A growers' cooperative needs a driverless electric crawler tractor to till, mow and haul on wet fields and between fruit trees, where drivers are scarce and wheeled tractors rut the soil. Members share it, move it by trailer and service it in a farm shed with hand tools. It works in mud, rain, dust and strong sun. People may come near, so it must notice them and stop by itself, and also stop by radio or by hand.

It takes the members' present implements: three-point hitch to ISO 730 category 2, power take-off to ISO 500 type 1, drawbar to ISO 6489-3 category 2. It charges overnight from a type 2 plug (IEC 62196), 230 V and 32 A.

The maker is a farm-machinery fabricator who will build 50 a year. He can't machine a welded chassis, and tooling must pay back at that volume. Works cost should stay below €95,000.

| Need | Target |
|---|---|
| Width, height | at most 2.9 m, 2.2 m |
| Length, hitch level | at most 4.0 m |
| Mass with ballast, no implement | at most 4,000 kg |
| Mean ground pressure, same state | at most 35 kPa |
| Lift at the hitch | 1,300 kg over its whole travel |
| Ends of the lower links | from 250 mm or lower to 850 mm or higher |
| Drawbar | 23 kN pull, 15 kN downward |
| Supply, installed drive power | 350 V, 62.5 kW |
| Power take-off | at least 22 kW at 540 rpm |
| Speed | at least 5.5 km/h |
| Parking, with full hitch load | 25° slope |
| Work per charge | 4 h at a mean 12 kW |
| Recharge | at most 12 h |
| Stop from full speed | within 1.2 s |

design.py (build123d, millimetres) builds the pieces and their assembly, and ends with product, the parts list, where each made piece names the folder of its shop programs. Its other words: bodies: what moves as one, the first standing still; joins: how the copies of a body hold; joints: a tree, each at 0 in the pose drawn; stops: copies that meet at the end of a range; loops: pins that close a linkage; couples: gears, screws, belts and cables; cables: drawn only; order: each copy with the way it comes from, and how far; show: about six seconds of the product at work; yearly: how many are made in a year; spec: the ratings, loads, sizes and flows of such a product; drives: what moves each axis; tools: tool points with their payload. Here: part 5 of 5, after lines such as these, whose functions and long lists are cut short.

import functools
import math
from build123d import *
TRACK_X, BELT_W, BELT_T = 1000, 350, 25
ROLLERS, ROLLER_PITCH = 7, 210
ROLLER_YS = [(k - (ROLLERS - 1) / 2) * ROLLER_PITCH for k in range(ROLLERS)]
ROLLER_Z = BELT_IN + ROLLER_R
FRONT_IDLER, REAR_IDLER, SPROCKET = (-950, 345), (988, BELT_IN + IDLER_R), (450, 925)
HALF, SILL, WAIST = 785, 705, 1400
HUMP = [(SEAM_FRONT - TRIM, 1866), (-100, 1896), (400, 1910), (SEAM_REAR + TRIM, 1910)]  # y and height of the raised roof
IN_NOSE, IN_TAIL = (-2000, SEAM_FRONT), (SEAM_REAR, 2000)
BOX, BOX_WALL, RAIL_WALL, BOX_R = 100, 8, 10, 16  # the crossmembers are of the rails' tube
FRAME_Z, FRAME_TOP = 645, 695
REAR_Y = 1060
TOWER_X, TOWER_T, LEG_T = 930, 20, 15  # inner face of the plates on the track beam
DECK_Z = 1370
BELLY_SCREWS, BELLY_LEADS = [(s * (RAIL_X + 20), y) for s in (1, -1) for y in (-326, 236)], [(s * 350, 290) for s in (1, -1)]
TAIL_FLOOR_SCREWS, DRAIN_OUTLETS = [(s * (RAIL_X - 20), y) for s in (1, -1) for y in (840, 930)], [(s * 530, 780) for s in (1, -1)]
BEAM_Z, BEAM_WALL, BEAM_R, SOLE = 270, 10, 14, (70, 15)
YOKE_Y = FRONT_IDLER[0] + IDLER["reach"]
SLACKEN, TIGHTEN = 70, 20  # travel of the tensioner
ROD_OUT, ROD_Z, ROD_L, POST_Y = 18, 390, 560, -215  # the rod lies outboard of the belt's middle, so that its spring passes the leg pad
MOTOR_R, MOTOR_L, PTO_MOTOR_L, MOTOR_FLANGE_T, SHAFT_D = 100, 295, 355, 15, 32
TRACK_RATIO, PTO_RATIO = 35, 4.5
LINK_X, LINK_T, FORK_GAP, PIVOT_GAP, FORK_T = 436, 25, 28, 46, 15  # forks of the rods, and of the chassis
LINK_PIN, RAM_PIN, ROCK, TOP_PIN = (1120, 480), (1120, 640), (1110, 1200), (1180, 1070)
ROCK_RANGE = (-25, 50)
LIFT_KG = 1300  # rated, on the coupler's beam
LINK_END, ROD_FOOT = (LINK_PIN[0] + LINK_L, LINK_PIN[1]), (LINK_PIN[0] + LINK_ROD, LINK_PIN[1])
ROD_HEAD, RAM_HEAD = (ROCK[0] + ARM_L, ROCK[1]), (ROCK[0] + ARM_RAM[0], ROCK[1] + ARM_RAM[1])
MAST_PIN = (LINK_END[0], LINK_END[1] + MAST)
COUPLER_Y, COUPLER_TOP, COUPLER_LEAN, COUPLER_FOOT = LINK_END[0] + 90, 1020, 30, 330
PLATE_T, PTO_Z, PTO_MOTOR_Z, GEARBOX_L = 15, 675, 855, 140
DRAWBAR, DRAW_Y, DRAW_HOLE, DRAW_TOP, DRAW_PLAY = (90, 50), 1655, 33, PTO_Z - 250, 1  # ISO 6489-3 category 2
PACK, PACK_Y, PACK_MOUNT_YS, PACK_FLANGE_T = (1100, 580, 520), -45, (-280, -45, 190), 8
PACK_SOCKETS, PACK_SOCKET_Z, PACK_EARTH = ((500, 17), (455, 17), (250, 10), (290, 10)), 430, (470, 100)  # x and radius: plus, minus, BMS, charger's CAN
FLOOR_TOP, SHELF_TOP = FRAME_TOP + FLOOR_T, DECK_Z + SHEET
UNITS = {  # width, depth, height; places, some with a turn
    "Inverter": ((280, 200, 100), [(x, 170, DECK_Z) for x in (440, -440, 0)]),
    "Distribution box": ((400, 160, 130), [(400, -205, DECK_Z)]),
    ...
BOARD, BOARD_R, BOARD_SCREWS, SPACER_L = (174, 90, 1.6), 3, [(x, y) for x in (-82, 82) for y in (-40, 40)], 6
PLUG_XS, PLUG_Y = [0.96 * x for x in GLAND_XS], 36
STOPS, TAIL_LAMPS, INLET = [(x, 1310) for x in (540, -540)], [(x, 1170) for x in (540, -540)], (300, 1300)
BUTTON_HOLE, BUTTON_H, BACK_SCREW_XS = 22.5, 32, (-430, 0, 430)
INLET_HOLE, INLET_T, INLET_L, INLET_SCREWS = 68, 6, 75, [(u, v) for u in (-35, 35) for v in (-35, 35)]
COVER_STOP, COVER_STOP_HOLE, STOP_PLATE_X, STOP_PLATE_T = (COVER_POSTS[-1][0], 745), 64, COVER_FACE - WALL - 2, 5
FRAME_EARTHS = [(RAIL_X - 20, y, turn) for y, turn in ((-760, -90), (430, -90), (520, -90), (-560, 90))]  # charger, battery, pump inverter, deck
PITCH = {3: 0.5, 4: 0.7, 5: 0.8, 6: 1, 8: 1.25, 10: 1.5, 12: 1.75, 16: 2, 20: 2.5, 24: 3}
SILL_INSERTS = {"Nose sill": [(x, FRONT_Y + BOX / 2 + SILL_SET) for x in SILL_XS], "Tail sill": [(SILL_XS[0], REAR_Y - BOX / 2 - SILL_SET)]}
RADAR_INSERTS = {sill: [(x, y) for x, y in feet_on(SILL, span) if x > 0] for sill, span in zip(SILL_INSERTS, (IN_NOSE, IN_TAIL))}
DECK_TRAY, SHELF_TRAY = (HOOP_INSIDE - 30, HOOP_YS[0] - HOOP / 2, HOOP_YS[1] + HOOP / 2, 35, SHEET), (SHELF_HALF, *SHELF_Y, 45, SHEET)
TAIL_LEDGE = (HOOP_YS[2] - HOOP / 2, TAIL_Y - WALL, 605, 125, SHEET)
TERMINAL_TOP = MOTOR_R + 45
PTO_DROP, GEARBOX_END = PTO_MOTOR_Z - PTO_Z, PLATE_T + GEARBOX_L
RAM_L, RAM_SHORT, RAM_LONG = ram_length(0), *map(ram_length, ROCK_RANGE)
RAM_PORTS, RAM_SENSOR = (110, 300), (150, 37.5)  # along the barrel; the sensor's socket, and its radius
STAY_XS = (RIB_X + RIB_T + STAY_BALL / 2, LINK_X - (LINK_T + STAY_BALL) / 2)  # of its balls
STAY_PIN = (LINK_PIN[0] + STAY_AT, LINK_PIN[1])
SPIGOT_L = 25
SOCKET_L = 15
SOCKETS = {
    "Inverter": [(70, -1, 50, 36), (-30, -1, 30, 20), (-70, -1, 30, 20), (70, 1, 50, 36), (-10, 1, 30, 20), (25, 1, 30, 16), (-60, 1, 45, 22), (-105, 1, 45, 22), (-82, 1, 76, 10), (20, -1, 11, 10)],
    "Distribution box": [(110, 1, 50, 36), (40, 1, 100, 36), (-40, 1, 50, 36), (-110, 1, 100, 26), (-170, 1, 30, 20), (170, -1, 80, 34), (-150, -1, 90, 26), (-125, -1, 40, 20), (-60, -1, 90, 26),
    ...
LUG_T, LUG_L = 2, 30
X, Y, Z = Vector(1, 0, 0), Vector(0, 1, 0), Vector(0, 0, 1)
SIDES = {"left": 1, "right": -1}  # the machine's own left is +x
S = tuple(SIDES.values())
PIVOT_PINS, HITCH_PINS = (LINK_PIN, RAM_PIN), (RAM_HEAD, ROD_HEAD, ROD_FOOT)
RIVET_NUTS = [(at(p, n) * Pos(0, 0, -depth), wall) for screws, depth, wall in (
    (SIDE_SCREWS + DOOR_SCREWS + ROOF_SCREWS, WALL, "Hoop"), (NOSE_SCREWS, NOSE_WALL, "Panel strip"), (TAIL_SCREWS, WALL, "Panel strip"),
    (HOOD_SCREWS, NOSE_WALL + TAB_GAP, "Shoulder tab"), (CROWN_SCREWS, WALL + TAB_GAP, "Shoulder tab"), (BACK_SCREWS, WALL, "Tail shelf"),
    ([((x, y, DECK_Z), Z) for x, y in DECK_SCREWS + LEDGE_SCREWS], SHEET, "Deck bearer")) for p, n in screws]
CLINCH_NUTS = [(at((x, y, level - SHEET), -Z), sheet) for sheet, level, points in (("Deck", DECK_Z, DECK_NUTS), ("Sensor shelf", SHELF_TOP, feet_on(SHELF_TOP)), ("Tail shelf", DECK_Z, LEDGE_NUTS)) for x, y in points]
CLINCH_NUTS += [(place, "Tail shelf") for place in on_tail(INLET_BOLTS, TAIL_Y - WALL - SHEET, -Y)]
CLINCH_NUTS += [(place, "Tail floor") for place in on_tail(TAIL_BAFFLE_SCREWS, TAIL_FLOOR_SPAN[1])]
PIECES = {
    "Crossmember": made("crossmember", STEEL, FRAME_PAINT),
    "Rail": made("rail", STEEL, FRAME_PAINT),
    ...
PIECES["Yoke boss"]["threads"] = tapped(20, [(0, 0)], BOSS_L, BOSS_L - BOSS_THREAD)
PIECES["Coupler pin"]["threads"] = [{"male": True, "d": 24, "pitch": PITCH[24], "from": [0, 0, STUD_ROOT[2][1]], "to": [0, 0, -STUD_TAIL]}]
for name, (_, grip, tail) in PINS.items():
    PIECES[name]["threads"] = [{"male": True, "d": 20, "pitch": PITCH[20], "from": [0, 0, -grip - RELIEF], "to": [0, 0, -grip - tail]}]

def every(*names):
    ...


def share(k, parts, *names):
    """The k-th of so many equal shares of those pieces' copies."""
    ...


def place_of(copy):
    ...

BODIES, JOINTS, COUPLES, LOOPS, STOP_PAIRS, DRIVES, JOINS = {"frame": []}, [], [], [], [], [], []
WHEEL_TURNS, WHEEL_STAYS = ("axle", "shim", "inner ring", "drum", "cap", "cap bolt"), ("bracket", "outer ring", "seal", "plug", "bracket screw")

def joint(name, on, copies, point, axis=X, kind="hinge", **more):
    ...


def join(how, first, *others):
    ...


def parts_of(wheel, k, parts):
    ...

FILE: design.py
for k, (side, s) in enumerate(SIDES.items()):
    n, x = k + 1, s * TRACK_X
    joint(f"{side} track", "frame", share(k, 2, "Reducer hub", "Sprocket", "Sprocket screw"), (x, *SPROCKET))
    joint(f"{side} motor", "frame", share(k, 2, "Traction rotor", "Reducer sun", "Brake disc", "Brake key", "Resolver rotor") + [f"Motor key-{n}"], (s * TOWER_X, *SPROCKET))
    COUPLES.append({"follows": f"{side} motor", "drive": f"{side} track", "ratio": -TRACK_RATIO, "between": [f"Reducer sun-{n}", f"Reducer hub-{n}"], "unit": True})
    DRIVES.append({"joint": f"{side} track", "by": [f"Traction stator-{n}", f"Traction rotor-{n}"], "rated": 2560, "peak": 3000, "speed": 463, "brake": True})  # the inverters hold the peak; above 310 degrees a second 15 kW limits the torque
    # On an overload the idler gives way by RECOIL against its spring; only the travel that the screw sets is a joint here
    joint(f"{side} tensioner", "frame", share(k, 2, "Slider", "Yoke plate", "Yoke boss") + parts_of("Idler", 2 * k, WHEEL_STAYS), (x, YOKE_Y, BEAM_Z), -Y, "slide", range=[-SLACKEN, TIGHTEN])
    joint(f"{side} tension screw", "frame", share(k, 2, "Tension rod", "Tension nut", "Jam nut", "Tension washer") + [f"Spring seat-{2 * k + 1}"], (x + s * ROD_OUT, POST_Y, ROD_Z), Y,
          range=[-SLACKEN * 360 / PITCH[20], TIGHTEN * 360 / PITCH[20]])
    COUPLES.append({"follows": f"{side} tensioner", "drive": f"{side} tension screw", "ratio": PITCH[20] / 360, "between": [f"Yoke boss-{n}", f"Tension rod-{n}"]})
    STOP_PAIRS += [{"joint": f"{side} tensioner", "at": -SLACKEN, "between": [f"Yoke plate-{n}", f"Track beam-{n}"]}, {"joint": f"{side} tensioner", "at": TIGHTEN, "between": [f"Slider-{n}", f"Stop screw-{n}"]}]
    wheels = [(f"{side} front idler", f"{side} tensioner", "Idler", 2 * k, FRONT_IDLER), (f"{side} rear idler", "frame", "Idler", 2 * k + 1, REAR_IDLER)]
    wheels += [(f"{side} roller {i + 1}", "frame", "Roller", ROLLERS * k + i, (y, ROLLER_Z)) for i, y in enumerate(ROLLER_YS)]
    for name, on, wheel, i, centre in wheels:
        joint(name, on, parts_of(wheel, i, WHEEL_TURNS), (x, *centre))
        COUPLES.append({"follows": name, "drive": f"{side} track", "between": [f"{wheel} drum-{2 * i + 1}", f"Sprocket-{n}"], "belt": f"Track-{n}"})
        join("press", f"{wheel} bracket-{i + 1}", *parts_of(wheel, i, ("outer ring", "seal")))
        join("press", f"{wheel} axle-{i + 1}", *parts_of(wheel, i, ("inner ring",)))
    join("press", f"Traction rotor-{n}", f"Resolver rotor-{n}")

joint("power take-off", "frame", every("PTO shaft"), (0, REAR_Y + GEARBOX_END, PTO_Z), -Y)
joint("PTO motor", "frame", every("PTO rotor", "PTO pinion") + ["Motor key-3"], (0, REAR_Y, PTO_MOTOR_Z), -Y)
COUPLES.append({"follows": "PTO motor", "drive": "power take-off", "ratio": -PTO_RATIO, "between": ["PTO pinion-1", "PTO shaft-1"], "unit": True})
DRIVES.append({"joint": "power take-off", "by": ["PTO stator-1", "PTO rotor-1"], "rated": 430, "peak": 650, "speed": 3240})

STUD_PARTS, LINK_PARTS = ("Coupler pin", "Coupler washer", "Coupler nut", "Linch pin", "Linch ring"), ("Lower link", "Link ball", "Link socket", "Pivot ball", "Pivot socket")
LINK_BUSHES, ARM_BUSHES = share(0, 3, "Pin bush"), [share(k, 3, "Pin bush") for k in (1, 2)]
joint("hitch", "frame", every("Rockshaft", "Rock inner ring", "Rock shim", "Lift arm", "Arm cap", "Arm bolt") + sum(ARM_BUSHES, []), (0, *ROCK), range=list(ROCK_RANGE))
for k, (side, s) in enumerate(SIDES.items()):
    n, x = k + 1, s * LINK_X
    pins = lambda *which: [f"Hitch {part}-{len(HITCH_PINS) * k + HITCH_PINS.index(pin) + 1}" for pin in which for part in ("pin", "nut", "nipple")]
    # With the stabilisers slackened the links sway and spread on their balls; here they are set, and each ball only swings about x
    joint(f"{side} lower link", "frame", share(k, 2, *LINK_PARTS) + [LINK_BUSHES[k]] + share(k, 4, "Stay bolt", "Stay nut", "Stay ball"), (x, *LINK_PIN))
    joint(f"{side} stabiliser", "frame", [f"Stabiliser-{n}"], (s * STAY_XS[0], *LINK_PIN))
    LOOPS.append({"between": [f"{side} stabiliser", f"{side} lower link"], "at": [s * STAY_XS[1], *STAY_PIN], "axis": list(X)})
    joint(f"{side} lift rod", "hitch", [f"Lift rod-{n}"] + pins(ROD_HEAD, ROD_FOOT), (x, *ROD_HEAD))
    joint(f"{side} ram", "frame", [f"Ram barrel-{n}"], (x, *RAM_PIN))
    joint(f"{side} piston", f"{side} ram", [f"Ram rod-{n}"] + pins(RAM_HEAD), (x, *RAM_HEAD), place_of(f"Ram rod-{n}").z_dir, "slide", range=[RAM_SHORT - RAM_L, RAM_LONG - RAM_L])
    LOOPS += [{"between": [f"{side} lift rod", f"{side} lower link"], "at": [x, *ROD_FOOT], "axis": list(X)}, {"between": [f"{side} piston", "hitch"], "at": [x, *RAM_HEAD], "axis": list(X)}]
    join("press", f"Lower link-{n}", LINK_BUSHES[k])
    join("press", f"Lift arm-{n}", *ARM_BUSHES[k])
    join("press", f"Rock boss-{n}", f"Rock outer ring-{n}")
    join("weld", f"Lower link-{n}", f"Link socket-{n}", f"Pivot socket-{n}")  # MAG butt welds in several runs, the root ground out from the second side
COUPLER = every("Coupler beam", "Coupler cheek", "Coupler leg", "Coupler head", "Mast lug")
joint("coupler", "left lower link", COUPLER + every(*STUD_PARTS) + ["Top pin-2", "Top nut-2"], (LINK_X, *LINK_END))
joint("top link", "frame", ["Top link-1"], (0, *TOP_PIN))
LOOPS += [{"between": ["coupler", "top link"], "at": [0, *MAST_PIN], "axis": list(X)}, {"between": ["coupler", "right lower link"], "at": [-LINK_X, *LINK_END], "axis": list(X)}]
# Both rams lift, at 16 MPa at the peak and at their least lever; one is named, and the brake is the power pack's load-holding valve
DRIVES.append({"joint": "hitch", "by": ["Ram barrel-1", "Ram rod-1"], "rated": 9000, "peak": 9900, "speed": 25, "brake": True})

# MAG fillet welds
for k in range(2):
    n = k + 1
    join("weld", f"Rail-{n}", *every("Crossmember", "Axle beam"), *every("Axle collar")[k::2], f"Side sill-{n}")
    join("weld", f"Side sill-{n}", *share(k, 2, "Baffle nut"))
    join("weld", f"Crossmember-{n}", *share(k, 2, "End cap"))
    join("weld", f"Axle beam-{n}", *share(k, 2, "Leg flange", "Leg cheek"))
    for i in range(2):
        join("weld", f"Leg flange-{2 * k + i + 1}", *share(2 * k + i, 4, "Leg cheek"))
    join("weld", f"Hitch cheek-{n}", f"Rock boss-{n}", "Crossmember-2", "Hitch plate-1", "Hitch flange-1")
    join("weld", f"Hitch rib-{n}", "Hitch plate-1", "Hitch flange-1")
    join("weld", f"Top lug-{n}", "Hitch plate-1", "Hitch flange-1")
    join("weld", f"Track beam-{n}", *share(k, 2, "Sole plate", "Heel plate", "Leg pad", "Drive tower", "Spring post", "Post gusset", "Short cover post"))
    join("weld", f"Gusset-{n}", f"Track beam-{n}", f"Heel plate-{n}")
    join("weld", f"Spring post-{n}", *share(k, 2, "Post gusset"))
    join("weld", f"Long cover post-{n}", f"Drive tower-{n}", f"Stop plate-{n}")
    join("weld", f"Yoke plate-{n}", f"Slider-{n}", f"Yoke boss-{n}")
    join("weld", f"Stop tube-{n}", f"Spring seat-{2 * n}")
    join("weld", f"Carrier arm-{n}", "Carrier plate-1", "Hanger-1")
join("weld", "Crossmember-1", *every("Ballast pad", "Shelf post"))
join("weld", "Crossmember-2", "Hitch plate-1", *every("Hitch lug"))
join("weld", "Hitch plate-1", "Hitch flange-1")
join("weld", "Axle beam-2", *every("Axle collar", "Drawbar lug"))
join("weld", "Coupler beam-1", *every("Coupler cheek", "Coupler leg"))
join("weld", "Coupler head-1", *every("Coupler leg", "Mast lug"))
HOOP_STRIPS = (share(0, 2, "Panel strip", "Shoulder tab"), [], share(1, 2, "Panel strip", "Shoulder tab"))
for k, strips in enumerate(HOOP_STRIPS):
    join("weld", f"Hoop-{k + 1}", *share(k, 3, "Hoop foot", "Deck bearer"), *strips)


def nearest(copy, *names):
    """The copy of those pieces that lies nearest along the machine, on the same side."""
    origin = place_of(copy).origin
    return min(every(*names), key=lambda c: (round(abs(place_of(c).origin.Y - origin.Y)), abs(place_of(c).origin.X - origin.X)))


RIVETED = {nut: nearest(nut, wall) for nut, (_, wall) in zip(every("Rivet nut"), RIVET_NUTS)}
RIVETED |= dict.fromkeys(every("Screen nut"), "Tail-1")
PRESSED = {nut: f"{sheet}-1" for nut, (_, sheet) in zip(every("Clinch nut"), CLINCH_NUTS)}
for insert, sills in (("Sill insert", SILL_INSERTS), ("Radar insert", RADAR_INSERTS)):
    PRESSED |= zip(every(insert), [sill for name, points in sills.items() for sill in every(name) for _ in points])
for nut, wall in RIVETED.items():
    join("crimp", wall, nut)
for nut, wall in PRESSED.items():
    join("press", wall, nut)
# methacrylate adhesive; on the rubber shields and seals, primer and contact adhesive
join("glue", "Nose-1", *every("Fascia", "Left hood insert", "Right hood insert", "Nose sill", "Nose seal"))
join("glue", "Tail-1", *every("Tail sill", "Tail seal"))
join("glue", "Fascia-1", "Window-1")
join("glue", "Crossmember-1", "Floor strip-1")
join("glue", "Roof-1", *every("Roof vent", "Vent gutter"), *share(1, 2, "Door seal"))
for n, side in enumerate(("Left", "Right"), 1):
    join("glue", f"{side} side-1", f"Mud shield-{n}", f"Door seal-{n}")
    join("glue", f"Vent gutter-{n}", f"Drain spigot-{n}")
    join("glue", f"Screen frame-{n}", f"Screen mesh-{n}")


# ================================================================ order of assembly
# Screws without a lock nut take medium thread locker; bushes, sliders and tension rods are greased.
# Each hub is half filled with gear oil SAE 80W-90 before its plug goes in: 40 ml in a roller, 120 ml in an idler. Check every 250 hours, change every 1000.
# Both rings of the rockshaft's bearings take retaining compound; each bearing is shut in between its boss's shoulder and the lift arm.
# Screws that bear on plastic are only snug: M5 1 Nm, M6 2 Nm, M10 8 Nm.
# Each weldment is painted before anything is screwed to it; here its welding and fitting run on in one list
def put(copies, way=None, travel=100):
    return [{"put": [copies] if isinstance(copies, str) else copies, **({"from": list(way), "travel": travel} if way else {})}]


def fit(copies, travel, sense=1):
    """Each copy along its own axis; those that come the same way share a step."""
    ways = {}
    for copy in copies:
        ways.setdefault(tuple(round(v * sense, 5) + 0.0 for v in place_of(copy).z_dir), []).append(copy)
    return [step for way, names in ways.items() for step in put(names, way, travel)]


def outward(copies, travel):
    """Each copy from its own side of the machine."""
    return [step for s in S if (names := [c for c in copies if s * place_of(c).origin.X > 0]) for step in put(names, s * X, travel)]


def group(name, steps, way=None, travel=0, path=None):
    return [{"group": name, "steps": steps}, {"put": [f"@{name}"], **({"path": [list(move) for move in path]} if path else {"from": list(way), "travel": travel})}]


def nuts_in(*walls):
    return fit([nut for nut, wall in (RIVETED | PRESSED).items() if wall in walls], 20)


def wheel_steps(wheel, k):
    part = lambda *names: parts_of(wheel, k, names)
    bearings = [step for pair in zip(part("inner ring"), part("outer ring")) for step in put(list(pair), place_of(pair[0]).z_dir, 160)]
    return put(part("bracket")) + fit(part("axle"), 220) + fit(part("shim"), 160) + bearings + fit(part("seal"), 130) + fit(part("drum"), 130) + fit(part("cap"), 30) + fit(part("cap bolt"), 70) + fit(part("plug"), 30)


def track_steps(k, side, s):
    own, out = lambda *names: share(k, 2, *names), s * X
    steps = put(own("Track beam")) + put(own("Sole plate"), -Z) + put(own("Heel plate"), Y) + put(own("Gusset"), Z) + put(own("Spring post"), Z) + put(own("Post gusset"), Z, 250)
    steps += put(own("Leg pad", "Drive tower"), -out) + put(own("Short cover post", "Long cover post"), out, 300) + put(own("Stop plate"), out, 30)
    for i in range(ROLLERS * k, ROLLERS * (k + 1)):
        steps += group(f"roller {i + 1}", wheel_steps("Roller", i), -Z, 200) + fit(parts_of("Roller", i, ["bracket screw"]), 200)
    steps += group(f"{side} yoke", put(own("Slider")) + put(own("Yoke plate"), -Y) + put(own("Yoke boss"), Z), -Y, 350) + fit(own("Stop screw", "Slider nipple"), 40)
    seats, nuts, jams = own("Spring seat"), own("Tension nut"), own("Jam nut")
    pack = put(seats[1]) + put(own("Stop tube"), -Y, 80) + put(own("Recoil spring"), -Y, 300) + put(seats[0], -Y, 80)  # it comes from the press in a spring compressor, which stays on until the nuts are set
    steps += [{"group": f"{side} spring", "steps": pack}, *put(f"@{side} spring", Z, 150)]
    steps += put(nuts[0], Z, 150) + put(jams[0], Z, 150) + put(own("Tension rod"), Y, ROD_L) + put(own("Tension washer"), Y, 60) + put(nuts[1], Y, 60) + put(jams[1], Y, 40)
    for i, way in ((2 * k, -Y), (2 * k + 1, Y)):
        steps += group(f"idler {i + 1}", wheel_steps("Idler", i), way, 300) + fit(parts_of("Idler", i, ["bracket screw"]), 330)
    return steps + put(own("Reducer spindle", "Reducer sun", "Reducer hub"), out, 120) + fit(own("Reducer screw"), 60) + [{"put": own("Sprocket"), "path": [list(out * 190), list(Z * 400)]}] + fit(own("Sprocket screw"), 60)


def drive_steps(k, side, s):
    own, inward = lambda *names: share(k, 2, *names), -s * X
    motor = put(own("Traction motor", "Traction stator", "Traction rotor")) + put([f"Motor key-{k + 1}"] + own("Brake key"), s * Y, 160)
    motor += put(own("Brake", "Brake disc"), inward, 110) + fit(own("Brake screw"), 100) + put(own("Resolver", "Resolver rotor"), inward, 40) + fit(own("Resolver screw"), 50)
    return group(f"{side} motor", motor, inward, 100) + fit(own("Drive screw"), 480)


rear_member = put("Crossmember-2") + put("Hitch plate-1", Y)
for n, (s, side) in enumerate(zip(S, SIDES), 1):  # the boss is welded into the loose cheek, and then bored
    rear_member += group(f"{side} cheek", put(f"Hitch cheek-{n}") + fit([f"Rock boss-{n}"], 60, -1), s * X, 320)
ORDER = put("Crossmember-1") + put(every("Rail"), Y) + group("rear crossmember", rear_member + outward(every("Hitch lug"), 250), Y, 150)
ORDER += outward(every("End cap"), 80) + put("Axle beam-1", -Z, 150)
ORDER += group("rear axle", put("Axle beam-2") + outward(share(0, 2, "Axle collar"), 400), -Z, 150)  # the inner collars are slid against the rails once the crossings are welded
ORDER += outward(share(1, 2, "Axle collar"), 300) + outward(every("Leg flange"), 50)
ORDER += put(every("Leg cheek"), -Z, 350) + put(every("Side sill", "Shelf post"), Z) + put(every("Baffle nut"), Z) + put("Ballast pad-1", -Y)
ORDER += put(every("Hitch rib", "Top lug"), Y, 250) + put("Hitch flange-1", Y, 200) + put(every("Drawbar lug"), Y)
ORDER += put("Drawbar-1", Y, 450) + fit(every("Drawbar pin"), 170) + fit(every("Drawbar nut"), 40)
ON_FRAME, ON_DECK = slice(len(FRAME_EARTHS)), slice(len(FRAME_EARTHS), None)
ORDER += put("Notch liner-1", Z, 700) + fit(every("Liner screw"), 30) + put("Floor strip-1", Y, 50)
ORDER += put(every("Front floor", "Rear floor"), Z, 700) + put("Belly plate-1", Z, 600) + group("tail floor", put("Tail floor-1") + nuts_in("Tail floor-1"), Z, 600)
ORDER += fit(every("Grommet", "Drain grommet"), 20) + fit(every("Floor screw"), 40) + fit(every("Earth lug")[ON_FRAME], 40) + fit(every("Earth screw")[ON_FRAME], 40)
for k, (side, s) in enumerate(SIDES.items()):
    ORDER += group(f"{side} track frame", track_steps(k, side, s), s * X, 300) + fit(share(k, 2, "Leg bolt"), 60) + drive_steps(k, side, s)
    ORDER += [{"put": [f"Side baffle-{k + 1}"], "path": [list(s * X * 60), list(-Z * 90), list(-Y * 300)]}]
ORDER += put(every("PTO gearbox", "PTO pinion", "PTO shaft"), Y, 700) + fit(every("Gearbox screw"), 400)
ORDER += group("PTO motor", put(every("PTO motor", "PTO stator", "PTO rotor")) + put("Motor key-3", -X, 160), path=[-Y * 140, Z * 600])
ORDER += fit(every("PTO screw"), 400) + put("PTO shield-1", Y, 150) + fit(every("Shield screw"), 200)
ORDER += [{"put": ["Tail baffle-1"], "path": [list(-Y * 320), list(Z * 600)]}] + fit(every("Baffle screw"), 40)
ORDER += put("Rockshaft-1", X, 920) + outward(every("Rock inner ring", "Rock outer ring"), 100) + fit(every("Rock shim"), 50)
coupler = put("Coupler beam-1") + outward(every("Coupler cheek"), 50) + put(every("Coupler leg"), Z) + put("Coupler head-1", Z) + put(every("Mast lug"), Z)
coupler += fit(every("Coupler pin"), 80) + fit(every("Coupler washer"), 50) + fit(every("Coupler nut"), 50)
for k, side in enumerate(SIDES):
    own = lambda *names: share(k, 2, *names)
    ORDER += group(f"{side} arm", put(own("Lift arm")) + fit(ARM_BUSHES[k], 40, -1), S[k] * X, 60) + fit(own("Arm cap"), 30) + fit(own("Arm bolt"), 60) + put(own("Ram barrel", "Ram rod"), Y, 350)
    link = put(own("Lower link")) + put(own("Pivot socket", "Pivot ball"), -Y) + put(own("Link socket", "Link ball"), Y) + fit([LINK_BUSHES[k]], 60, -1)
    coupler += group(f"{side} link", link, S[k] * X, 100) + put(own("Linch pin"), Z, 60) + put(own("Linch ring"), S[k] * X, 30)  # the ring swings down on its hinge
ORDER += group("coupler", coupler, Y, 200) + [{"put": every("Lift rod"), "path": [[0, 120, 20], [0, 0, 200]]}]
ORDER += fit(every("Hitch pin", "Pivot pin"), 120) + fit(every("Hitch nut"), 40) + fit(every("Hitch nipple"), 20)
ORDER += [step for k in range(2) for step in put([f"Stabiliser-{k + 1}"] + every("Stay ball")[k::2], -Z, 150)] + fit(every("Stay bolt"), 102) + fit(every("Stay nut"), 40)
ORDER += [{"put": ["Top link-1"], "path": [[0, 0, 70], [0, 200, 100]]}] + fit(every("Top pin"), 120) + fit(every("Top nut"), 40)
ORDER += fit(every("Battery mount"), 50) + put("Battery-1", Z, 700) + fit(every("Rebound washer"), 50) + fit(every("Battery screw"), 90)


def units_on(level, span=(-2000, 2000), sides=S):
    there = lambda z, *names: [c for c in every(*names) if abs(place_of(c).origin.Z - z) < 1 and span[0] < place_of(c).origin.Y < span[1] and math.copysign(1, place_of(c).origin.X) in sides]
    return put(there(level, *UNITS), Z, 300) + fit(there(level + 5, "Floor unit screw", "Unit screw"), 40)


def sill_steps(name, span):
    """Each sill gets its inserts and its radar on the bench, and is then bonded in from below."""
    steps = []
    for sill, (side, s) in zip(every(name), SIDES.items()):
        steps += group(f"{side} {name.lower()}", put(sill) + nuts_in(sill) + units_on(SILL, span, [s]), -Z, 150)
    return steps


ORDER += units_on(FLOOR_TOP)
for k, strips in enumerate(HOOP_STRIPS):
    hoop = put(f"Hoop-{k + 1}") + put(share(k, 3, "Hoop foot"), -Z, 50) + put(share(k, 3, "Deck bearer"), Y) + (put(strips, Y * (k - 1)) if strips else [])
    hoop += nuts_in(f"Hoop-{k + 1}", f"Deck bearer-{k + 1}", *strips)
    ORDER += group(f"hoop {k + 1}", hoop, Z, 700) + fit(share(k, 3, "Foot screw"), 40)
controller = put("Controller case-1") + fit(every("Gland"), 30) + fit(every("Board spacer"), 50) + put("Controller board-1", Z, 50) + fit(every("Board screw"), 50)
deck = put("Deck-1") + put("Sensor shelf-1", Z, 60) + nuts_in("Deck-1", "Sensor shelf-1") + fit(every("Shelf screw"), 60) + fit(every("Earth lug")[ON_DECK], 40) + fit(every("Earth screw")[ON_DECK], 40)
deck += units_on(DECK_Z, DECK_TRAY[1:3]) + units_on(SHELF_TOP)
deck += put(every("Antenna mast"), Z, 150) + fit(every("Mast screw"), 40) + fit(every("Antenna"), 30)
deck += group("controller", controller, Z, 150) + put("Controller gasket-1", Z, 100) + put("Controller lid-1", Z, 100) + fit(every("Case screw"), 100)
ORDER += group("deck", deck, path=[Z * 15, Y * 1800]) + group("tail shelf", put("Tail shelf-1") + nuts_in("Tail shelf-1") + units_on(DECK_Z, TAIL_LEDGE[:2]), path=[Z * 60, Y * 300])
ORDER += fit(every("Deck screw", "Post screw"), 200)
fascia = put("Fascia-1") + put("Window-1", Y, 600) + put(every("Pod gasket"), -Y, 40) + put(every("Lamp"), -Y, 40) + put(every("Pod"), -Y, 90) + fit(every("Pod screw"), 60)
nose = put("Nose-1") + put(every("Left hood insert", "Right hood insert"), Y, 500) + group("fascia", fascia, Y, 800)
nose += sill_steps("Nose sill", IN_NOSE) + put("Nose seal-1", Y, 30) + fit(every("Stop button")[-1:], 80) + fit(every("Button nut")[-1:], 50)
tail = put("Tail-1") + nuts_in("Tail-1") + sill_steps("Tail sill", IN_TAIL) + put("Tail seal-1", -Y, 30)
roof = put("Roof-1") + fit(every("Roof vent", "Vent gutter"), 40) + fit(every("Drain spigot"), 30) + fit(share(1, 2, "Door seal"), 30, -1)
for k, side in enumerate(("Left", "Right")):
    ORDER += group(f"{side.lower()} side", put(f"{side} side-1") + put(f"Mud shield-{k + 1}", S[k] * X, 30) + fit([f"Door seal-{k + 1}"], 30, -1), path=[S[k] * X * 10, Z * 1200])
ORDER += group("nose", nose, -Y, 900) + group("tail", tail, Z, 1250)
ORDER += fit(every("Stop button")[:-1] + every("Tail lamp", "Key switch", "Charge inlet"), 80)
ORDER += fit(every("Panel nut")[len(STOPS + TAIL_LAMPS):] + every("Button nut")[:-1] + every("Inlet screw"), 50)
ORDER += [{"put": every("Panel nut")[:len(STOPS + TAIL_LAMPS)], "path": [list(-Y * 60), list(-Z * 30), list(-Y * 240), list(Z * 850)]}] + group("roof", roof, Z, 250)
ORDER += fit(every("Panel washer", "Shell washer", "Sill washer"), 25) + fit(every("Panel screw"), 25) + fit(every("Sill screw"), 120)
for n, side in enumerate(SIDES, 1):
    ORDER += group(f"{side} screen", put(f"Screen frame-{n}") + fit([f"Screen mesh-{n}"], 20, -1), Y, 100)
ORDER += put("Left door-1", X, 600) + put("Right door-1", -X, 600) + fit(every("Door screw", "Screen screw"), 25)
# A track is endless: with the frame jacked up and the idler wound back, it is levered over the wheels from the side
ORDER += [{"put": [track], "in_place": "wound"} for track in every("Track")] + outward(every("Left track cover", "Right track cover"), 100) + fit(every("Cover washer"), 40) + fit(every("Cover screw"), 40)
ORDER += group("carrier", put("Carrier plate-1") + put(every("Carrier arm"), -Y) + put("Hanger-1", Z, 200), -Y, 300) + fit(every("Carrier bolt"), 60)
ORDER += [{"put": [weight], "path": [[0, 0, 60], [0, -400, 0]]} for weight in every("Weight")]
ORDER += put(every("Shim washer"), -Z, 100) + fit(every("Tie rod"), 620) + fit(every("Tie washer"), 110) + fit(every("Sleeve nut"), 110) + fit(every("Tie nut"), 60)

# ================================================================ cables and hoses
# 350 V, 300 A: battery > two single cores of 95 mm2 > distribution box (fuses) > main contactors > three inverters (120 A each) and the pump inverter (30 A).
# The charger and its converter (19 A) hang on two contactors of their own, which the BMS closes; so it charges with the key off and the drives dead. The BMS sets its current by CAN.
# 230 V, 32 A, with pilot and proximity lines: charge inlet > charger. While a plug is in, the charger's contact holds the safety relay open.
# Bonding: charger (with the inlet's earth), battery, pump inverter and deck each have a lead to a screw of their own in the left rail; inverters and distribution box have theirs to the deck.
# Each lug lies on bare metal. The motors and the power pack are bonded by the earth cores of their phase leads.
# 24 V, 60 A: converter in the charger > buffer battery and fuse box. The key switch closes its key relay > controller (7.5 A), navigation computer, safety relay (20 A) with seven radars (1.5 A).
# Its cooling relay > fans (10 A) and coolant pump (4 A) is closed by the key or by the charger's cooling output, so that they also run while it charges.
# 5 V and 3.3 V, 0.5 A: made on the controller board. The stop buttons, radars, horn, lamps and key switch carry 24 V only.
# Each drive motor: three phases of 16 mm2 from its inverter, which also reads its resolver and, on the tracks, lifts its brake (24 V, 2.5 A). The pump's motor: three of 4 mm2 from the pump inverter.
# One CAN lead with the wake line runs from the controller through the inverters to the distribution box, and on to the battery's BMS and the charger.
# The safety relay trips, until the radio resets it, on any of: five stop buttons, the radio's stop channel or loss of its link, any radar,
# the navigation computer's stop output (camera and lidar, far ahead), the controller's watchdog, and the charging plug. It stops in two stages (IEC 60204-1 category 1):
# at once it drops the controller's hitch outputs and the inverters' quick-stop line, and the motors brake into the battery, the tracks in 1 s and the power take-off with 5 kg m2 in 0.8 s;
# after 1.2 s its delayed outputs drop safe torque off, the brakes and the main contactors. These lines run through the distribution box and back along the CAN lead.
# The inverters' own 24 V hangs on the key relay, and the BMS ends a charge at 95%, so that there is always room for the braking energy.
# Radars: one to each side, one in each corner, whose fields overlap the sides' and each other's into a closed ring that leaves the hitch out, and one over the hitch.
# They sense movement, not steel at rest. The safety relay reads the right ram's sensor and switches the three rear fields by hitch height, round the implement that was taught.
# It frees the hitch only while all fields are clear, and mutes the hitch radar's near zone only while that sensor shows movement, 4 s at most; the corner radars watch on, under a raised implement too.
# The controller switches the lamps, the horn (before each start, and in reverse), the hitch valve's raise and float coils, and the pump inverter's run input, which goes through the power pack's plug, as does the left ram's sensor.
# The rams only push: with the float coil on, the implement sinks by its own weight, as fast as the pressure-compensated lowering valve lets it, and then follows the ground.
# The shock valve lies on the rams' side of the holding valve, and spills to the tank on a bump.
# Camera, lidar, inertial unit and both antennas hang on the navigation computer, which commands the controller by CAN; the radio's CAN joins at the inertial unit.
# Coolant, for 6 kW of losses: pump > three inverters > three motors > radiator > charger (0.4 kW while it charges) > pump. The header tank feeds the pump's inlet, and a vent line rises to it from each inverter.
# The fans draw air in through the tail's two screens and the roof's gutters, and blow it out under the front floor; run backward, they blow the screens clear.
# Other leads hold all their cores. Leads are tied to hoops and trays every 300 mm, with edge trim where they cross a sheet; ties and trim aren't drawn
POWER, SIGNAL, EARTH, COOLANT, OIL, DRAIN = "orange rubber", "black rubber", "green rubber", "blue rubber", "black rubber", "grey rubber"
BEND = 3.3  # radius, in diameters
OIL_BEND = 150  # radius of the rams' wire-braid hoses, EN 853 DN10


def socket(name, k, copy=0):
    x, side, z, _ = SOCKETS[name][k]
    return on_copy(f"{name}-{copy + 1}", (x, side * (UNITS[name][0][1] / 2 + SOCKET_L), z), Y * side)


def on_copy(copy, point, way, body="frame"):
    """A cable's end at a point of that copy, and the way out."""
    plane = place_of(copy)
    return body, plane.from_local_coords(point), plane.from_local_coords(way) - plane.origin


def terminal(copy, along):
    return on_copy(copy, (0, TERMINAL_TOP, along - (PTO_MOTOR_L if copy == "PTO motor-1" else MOTOR_L)), Y)


def pack_socket(k):
    return on_copy("Battery-1", (PACK_SOCKETS[k][0], -PACK[1] / 2 - SOCKET_L, PACK_SOCKET_Z), -Y)


def earth_lug(n):
    return on_copy(f"Earth lug-{n}", (LUG_L, 0, 5), X)


def gland(n):
    """The way out of the controller, with what lies before it: the plug on the board and the gland's inner mouth."""
    plug, mouth = on_copy("Controller board-1", (PLUG_XS[n - 1], PLUG_Y, BOARD[2]), Z)[1], on_copy(f"Gland-{n}", (0, 0, -8), Z)
    chord = (mouth[1] - plug).normalized()
    return *on_copy(f"Gland-{n}", (0, 0, 22), Z), ("frame", plug, chord * 2 * chord.Y - Y), mouth


def button(n):
    return on_copy(f"Stop button-{n}", (0, 0, -45), -Z)


def from_cover(s):
    """The way from a track cover's stop button: through the drive tower's window, under the rail, and up through the belly plate."""
    x, y = BELLY_LEADS[s < 0]
    return [(s * 1197, 400, 560), (x, 400, 560), (x, y, 560), (x, y, 1250)]


def ram_port(n, z, r=53):
    return on_copy(f"Ram barrel-{n}", (0, -r, z), -Y, f"{list(SIDES)[n - 1]} ram")


def lead(d, finish, start, out, corners, back, end, radius=None):
    """From one end, straight for a length out, round the corners, and straight for a length back into the other."""
    line = [start[1], start[1] + start[2] * out, *map(Vector, corners), end[1] + end[2] * back, end[1]]
    through, inside = [*start[3:], start[:3]], [(body, p, -way) for body, p, way in (end[:3], *end[:2:-1])]
    for a, b, c in zip(line, line[1:], line[2:]):
        u, v = (b - a).normalized(), (c - b).normalized()
        reach = (radius or BEND * d) * math.tan(math.radians(u.get_angle(v)) / 2)
        through += [("frame", b - u * reach, u), ("frame", b + v * reach, v)] if reach > 0.5 else []
    return {"d": d, "finish": finish, "through": [[body, [round(v, 2) for v in p], [round(v, 4) for v in way]] for body, p, way in through + inside]}


CABLES = [
    lead(21, POWER, pack_socket(0), 95, [], 145, socket("Distribution box", 5)),
    lead(21, POWER, pack_socket(1), 95, [], 145, socket("Distribution box", 9)),
    lead(22, POWER, socket("Distribution box", 0), 10, [], 45, socket("Inverter", 0, 0)),
    lead(22, POWER, socket("Distribution box", 2), 75, [], 85, socket("Inverter", 0, 2)),
    lead(22, POWER, socket("Distribution box", 1), 75, [], 90, socket("Inverter", 0, 1)),
    lead(22, POWER, socket("Inverter", 3, 0), 85, [], 350, terminal("Traction motor-1", 60)),
    lead(22, POWER, socket("Inverter", 3, 1), 90, [], 345, terminal("Traction motor-2", 60)),
    lead(22, POWER, socket("Inverter", 3, 2), 455, [], 30, terminal("PTO motor-1", 45)),
    lead(14, POWER, socket("Distribution box", 3), 50, [(290, -60, 1570), (260, 400, 1570), (260, 400, 1150), (400, 400, 950)], 105, socket("Pump inverter", 0)),
    lead(14, POWER, socket("Pump inverter", 1), 48, [], 128, socket("Power pack", 2)),
    lead(14, POWER, socket("Distribution box", 6), 100, [(420, -410, 1460), (420, -410, 1000)], 75, socket("Charger", 1)),
    lead(16, POWER, on_copy("Charge inlet-1", (0, 0, -INLET_L), -Z), 40, [(300, -355, 1300)], 130, socket("Charger", 0)),
    *(lead(18, OIL, socket("Power pack", k), 130, [], 210, ram_port(k + 1, RAM_PORTS[0]), OIL_BEND) for k in range(2)),
    lead(16, COOLANT, socket("Coolant pump", 0), 55, [(-545, 610, 769), (-545, 345, 769)], 60, socket("Inverter", 7, 1)),
    lead(16, COOLANT, socket("Inverter", 6, 1), 55, [(-500, 340, 1270), (-105, 340, 1270)], 55, socket("Inverter", 7, 2)),
    lead(16, COOLANT, socket("Inverter", 6, 2), 55, [(-60, 340, 1270), (335, 340, 1270)], 55, socket("Inverter", 7, 0)),
    lead(16, COOLANT, socket("Inverter", 6, 0), 75, [], 340, terminal("Traction motor-1", 20)),
    lead(16, COOLANT, terminal("Traction motor-1", 100), 55, [(735, 770, 1125)], 70, terminal("PTO motor-1", 100)),
    lead(16, COOLANT, terminal("PTO motor-1", 17), 70, [(-735, 722, 1125)], 55, terminal("Traction motor-2", 100)),
    lead(16, COOLANT, terminal("Traction motor-2", 20), 60, [(-655, -350, 1130), (-220, -350, 1130)], 135, socket("Radiator", 0)),
    lead(16, COOLANT, socket("Radiator", 1), 55, [], 55, socket("Charger", 6)),
    lead(16, COOLANT, socket("Charger", 7), 112, [(485, -373, 950), (200, -373, 950), (200, -373, 1285), (200, -150, 1285), (-315, -150, 1285), (-315, 290, 1285)], 115, socket("Coolant pump", 1)),
    lead(16, COOLANT, socket("Header tank", 0), 95, [(-653, 370, 1250), (-653, 650, 1250), (-315, 650, 1000)], 95, socket("Coolant pump", 3)),
    *(lead(6, COOLANT, socket("Inverter", 8, copy), 10 + 15 * k, [], 20 + 15 * k, socket("Header tank", k)) for k, copy in enumerate((1, 2, 0), 1)),
    *(lead(12, DRAIN, on_copy(f"Drain spigot-{n}", (0, 0, SPIGOT_L), Z), 60, [(s * 545, 745, 1600), (s * 545, 745, 1000)], 200, ("frame", Vector(*DRAIN_OUTLETS[n - 1], FRAME_Z - BOX / 2), Z)) for n, s in enumerate(S, 1)),
    lead(14, SIGNAL, socket("Charger", 2), 35, [(520, -390, 859)], 95, socket("Buffer battery", 0)),
    lead(8, SIGNAL, socket("Inverter", 4, 0), 145, [(430, 430, 1023)], 70, on_copy("Resolver-1", (0, 28, -16), Y)),
    lead(8, SIGNAL, socket("Inverter", 4, 1), 35, [(-450, 320, 1013)], 60, on_copy("Resolver-2", (0, 28, -16), Y)),
    lead(8, SIGNAL, socket("Inverter", 4, 2), 35, [(0, 320, 1315)], 315, terminal("PTO motor-1", 74)),
    lead(8, SIGNAL, socket("Inverter", 5, 0), 35, [(600, 320, 1400)], 375, on_copy("Brake-1", (0, 95, -35), Y)),
    lead(8, SIGNAL, socket("Inverter", 5, 1), 35, [(-415, 320, 1055)], 35, on_copy("Brake-2", (0, 95, -35), Y)),
    lead(6, SIGNAL, gland(1), 25, [], 27, socket("Navigation computer", 6)),
    lead(6, SIGNAL, gland(2), 135, [], 23, socket("Inverter", 1, 1)),
    lead(6, SIGNAL, socket("Buffer battery", 3), 75, [(-465, -410, 1460), (-134, -410, 1460), (-134, -68, 1460)], 35, gland(3)),
    lead(6, SIGNAL, gland(4), 110, [(-150, 50, 1385), (-165, 100, 1385), (-165, 320, 1385), (-140, 315, 1200)], 30, socket("Power pack", 4)),
    lead(6, SIGNAL, socket("Power pack", 3), 25, [(450, 320, 921), (450, 400, 850)], 105, socket("Pump inverter", 2)),
    lead(6, SIGNAL, gland(5), 120, [(-86, 17, 1560), (-280, 17, 1560), (-280, 600, 1560)], 60, socket("Horn", 0)),
    lead(6, SIGNAL, socket("Horn", 1), 110, [(-320, 740, 1170)], 60, on_copy("Tail lamp-2", (5, 0, -25), -Z)),
    lead(6, SIGNAL, on_copy("Tail lamp-2", (-5, 0, -25), -Z), 25, [], 25, on_copy("Tail lamp-1", (0, 0, -25), -Z)),
    lead(6, SIGNAL, gland(6), 25, [(-62, -78, 1530), (610, -78, 1530), (610, -600, 1530)], 200, on_copy("Lamp-1", (5, 0, -12), -Z)),
    lead(6, SIGNAL, on_copy("Lamp-1", (-5, 0, -12), -Z), 85, [(-606, -853, 1480)], 25, on_copy("Lamp-2", (0, 0, -12), -Z)),
    lead(8, SIGNAL, socket("Inverter", 2, 1), 30, [(-510, 25, 1480)], 30, socket("Inverter", 2, 2)),
    lead(8, SIGNAL, socket("Inverter", 1, 2), 30, [], 30, socket("Inverter", 2, 0)),
    lead(8, SIGNAL, socket("Inverter", 1, 0), 135, [], 30, socket("Distribution box", 4)),
    lead(8, SIGNAL, socket("Distribution box", 8), 95, [], 95, pack_socket(2)),
    lead(6, SIGNAL, socket("Charger", 4), 25, [(365, -840, 1135)], 150, pack_socket(3)),
    lead(6, SIGNAL, socket("Power pack", 5), 25, [(436, 640, 891)], 150, ram_port(1, *RAM_SENSOR)),
    lead(6, SIGNAL, socket("Safety relay", 14), 25, [(90, -430, 1515), (90, 620, 1515), (-436, 620, 1515), (-436, 620, 891)], 150, ram_port(2, *RAM_SENSOR)),
    lead(6, SIGNAL, socket("Charger", 8), 25, [(415, -460, 845), (-290, -460, 845)], 45, socket("Buffer battery", 7)),
    lead(8, SIGNAL, socket("Buffer battery", 1), 30, [(-405, -455, 770)], 30, socket("Radiator", 2)),
    lead(8, SIGNAL, socket("Buffer battery", 5), 30, [(-575, -455, 769), (-575, 330, 769)], 75, socket("Coolant pump", 2)),
    lead(8, SIGNAL, socket("Buffer battery", 4), 75, [], 135, socket("Navigation computer", 0)),
    lead(8, SIGNAL, socket("Buffer battery", 2), 30, [(-435, -455, 1430), (-435, -660, 1430), (150, -660, 1430)], 30, socket("Safety relay", 9)),
    lead(8, SIGNAL, socket("Safety relay", 5), 30, [], 50, socket("Distribution box", 7)),
    lead(6, SIGNAL, socket("Safety relay", 0), 25, [(75, -430, 1465), (-38, -430, 1465), (-38, -78, 1465)], 25, gland(7)),
    lead(6, SIGNAL, socket("Safety relay", 1), 25, [(105, -430, 1515), (105, 680, 1515), (-480, 680, 1515), (-480, 680, 1310)], 60, button(2)),
    lead(6, SIGNAL, socket("Safety relay", 2), 25, [(135, -430, 1515), (135, 740, 1515)], 40, socket("Radar", 0, 2)),
    lead(6, SIGNAL, socket("Safety relay", 3), 25, [(165, -430, 1515), (165, 680, 1515), (480, 680, 1515), (480, 680, 1310)], 60, button(1)),
    lead(6, SIGNAL, socket("Safety relay", 4), 25, [(195, -430, 1515), (600, -430, 1515), (600, -100, 1515)], 25, socket("Radar", 0, 0)),
    lead(6, SIGNAL, socket("Safety relay", 6), 25, [(75, -610, 1490), (-150, -615, 1490)], 40, socket("Radio receiver", 0)),
    lead(6, SIGNAL, socket("Safety relay", 7), 25, [(100, -610, 1500), (100, -500, 1500), (-460, -500, 1500), (-460, -80, 1500)], 25, socket("Navigation computer", 7)),
    lead(6, SIGNAL, socket("Safety relay", 8), 25, [(125, -610, 1515), (125, -500, 1515), (-600, -500, 1515), (-600, -100, 1515)], 25, socket("Radar", 0, 1)),
    lead(6, SIGNAL, socket("Safety relay", 13), 95, [(520, -680, 1425), (515, -860, 1000)], 50, socket("Radar", 1, 3)),
    lead(6, SIGNAL, socket("Radar", 0, 3), 35, [], 35, socket("Radar", 0, 4)),
    lead(6, SIGNAL, socket("Radar", 1, 2), 175, [(-60, 730, 1270), (-590, 830, 1270), (-640, 845, 1000)], 40, socket("Radar", 1, 6)),
    lead(6, SIGNAL, socket("Radar", 0, 6), 40, [(-540, 845, 705), (540, 845, 705)], 40, socket("Radar", 0, 5)),
    lead(6, SIGNAL, button(4), 30, from_cover(-1) + [(-350, -635, 1250), (-350, -635, 1470), (175, -635, 1470)], 50, socket("Safety relay", 10)),
    lead(6, SIGNAL, socket("Charger", 5), 25, [(395, -840, 1250), (395, -635, 1250), (395, -635, 1450), (200, -635, 1450)], 50, socket("Safety relay", 11)),
    lead(6, SIGNAL, button(3), 30, from_cover(1) + [(350, -610, 1250), (350, -610, 1450), (225, -610, 1450)], 25, socket("Safety relay", 12)),
    lead(6, SIGNAL, button(5), 50, [(340, -655, 1220), (340, -655, 1422)], 70, socket("Safety relay", 15)),
    lead(6, SIGNAL, socket("Navigation computer", 5), 25, [(-405, -300, 1450), (0, -300, 1450), (0, -750, 1450)], 25, socket("Inertial unit", 0)),
    lead(7, SIGNAL, socket("Navigation computer", 4), 105, [(-200, -380, 1440), (-200, -775, 1440)], 40, socket("Laser scanner", 1)),
    lead(7, SIGNAL, socket("Navigation computer", 1), 85, [(-225, -360, 1450), (-225, -700, 1450)], 35, socket("Stereo camera", 2)),
    lead(5, SIGNAL, socket("Navigation computer", 2), 20, [(-495, -295, 1480), (-570, -62, 1480)], 20, on_copy("Antenna-1", (0, -22, 10), -Y)),
    lead(5, SIGNAL, socket("Navigation computer", 3), 20, [(-465, -295, 1480), (480, -295, 1480), (480, -295, 1560), (570, -62, 1560)], 20, on_copy("Antenna-2", (0, -22, 10), -Y)),
    lead(6, SIGNAL, socket("Radio receiver", 1), 30, [], 30, socket("Inertial unit", 1)),
    lead(6, SIGNAL, socket("Buffer battery", 6), 65, [(-700, -420, 790), (-700, 820, 790), (-700, 860, 1250)], 55, on_copy("Key switch-1", (0, 0, -45), -Z)),
    lead(8, EARTH, socket("Charger", 3), 30, [], 55, earth_lug(1)),
    lead(8, EARTH, on_copy("Battery-1", (PACK_EARTH[0], PACK[1] / 2 + SOCKET_L, PACK_EARTH[1]), Y), 110, [], 30, earth_lug(2)),
    lead(8, EARTH, socket("Pump inverter", 3), 45, [], 30, earth_lug(3)),
    lead(8, EARTH, earth_lug(5), 130, [], 30, earth_lug(4)),
    lead(8, EARTH, socket("Distribution box", 10), 7, [], 7, earth_lug(6)),
    *(lead(8, EARTH, socket("Inverter", 9, k), 7, [], 7, earth_lug(7 + k)) for k in range(3)),
]

product = {
    "name": "Driverless electric crawler tractor",
    "yearly": 50,
    "pieces": PIECES,
    "bodies": BODIES,
    "joins": JOINS,
    "joints": JOINTS,
    "stops": STOP_PAIRS,
    "loops": LOOPS,
    "couples": COUPLES,
    "drives": DRIVES,
    "tools": [{"on": "Coupler beam-1", "at": [0, COUPLER_Y, LINK_END[1]], "payload_kg": LIFT_KG}],
    "cables": CABLES,
    "order": ORDER,
    "show": [
        {"move": {"hitch": 48}, "seconds": 1.2},
        {"move": {"left track": 360, "right track": 360}, "seconds": 1.4, "steady": True},
        {"move": {"left track": 540, "right track": 180}, "seconds": 0.8, "steady": True},
        {"move": {"hitch": -22, "power take-off": 720}, "seconds": 1.2},
        {"move": {"left track": 900, "right track": 540, "power take-off": 2160}, "seconds": 1.4, "steady": True},
    ],
    "spec": {
        "grams": 3_000_000,
        "size": [2 * (STOP_PLATE_X + BUTTON_H), None, HUMP[-1][1]],
        "volts": 350,
        "watts": 62_500,
        "loads": [{"on": "Coupler beam-1", "newtons": 10 * LIFT_KG, "way": [0, 0, -1]},
                  *({"on": "Drawbar-1", "newtons": newtons, "way": way, "at": [0, DRAW_Y, DRAW_TOP]} for newtons, way in ((23_000, [0, 1, 0]), (15_000, [0, 0, -1])))],
    },
}
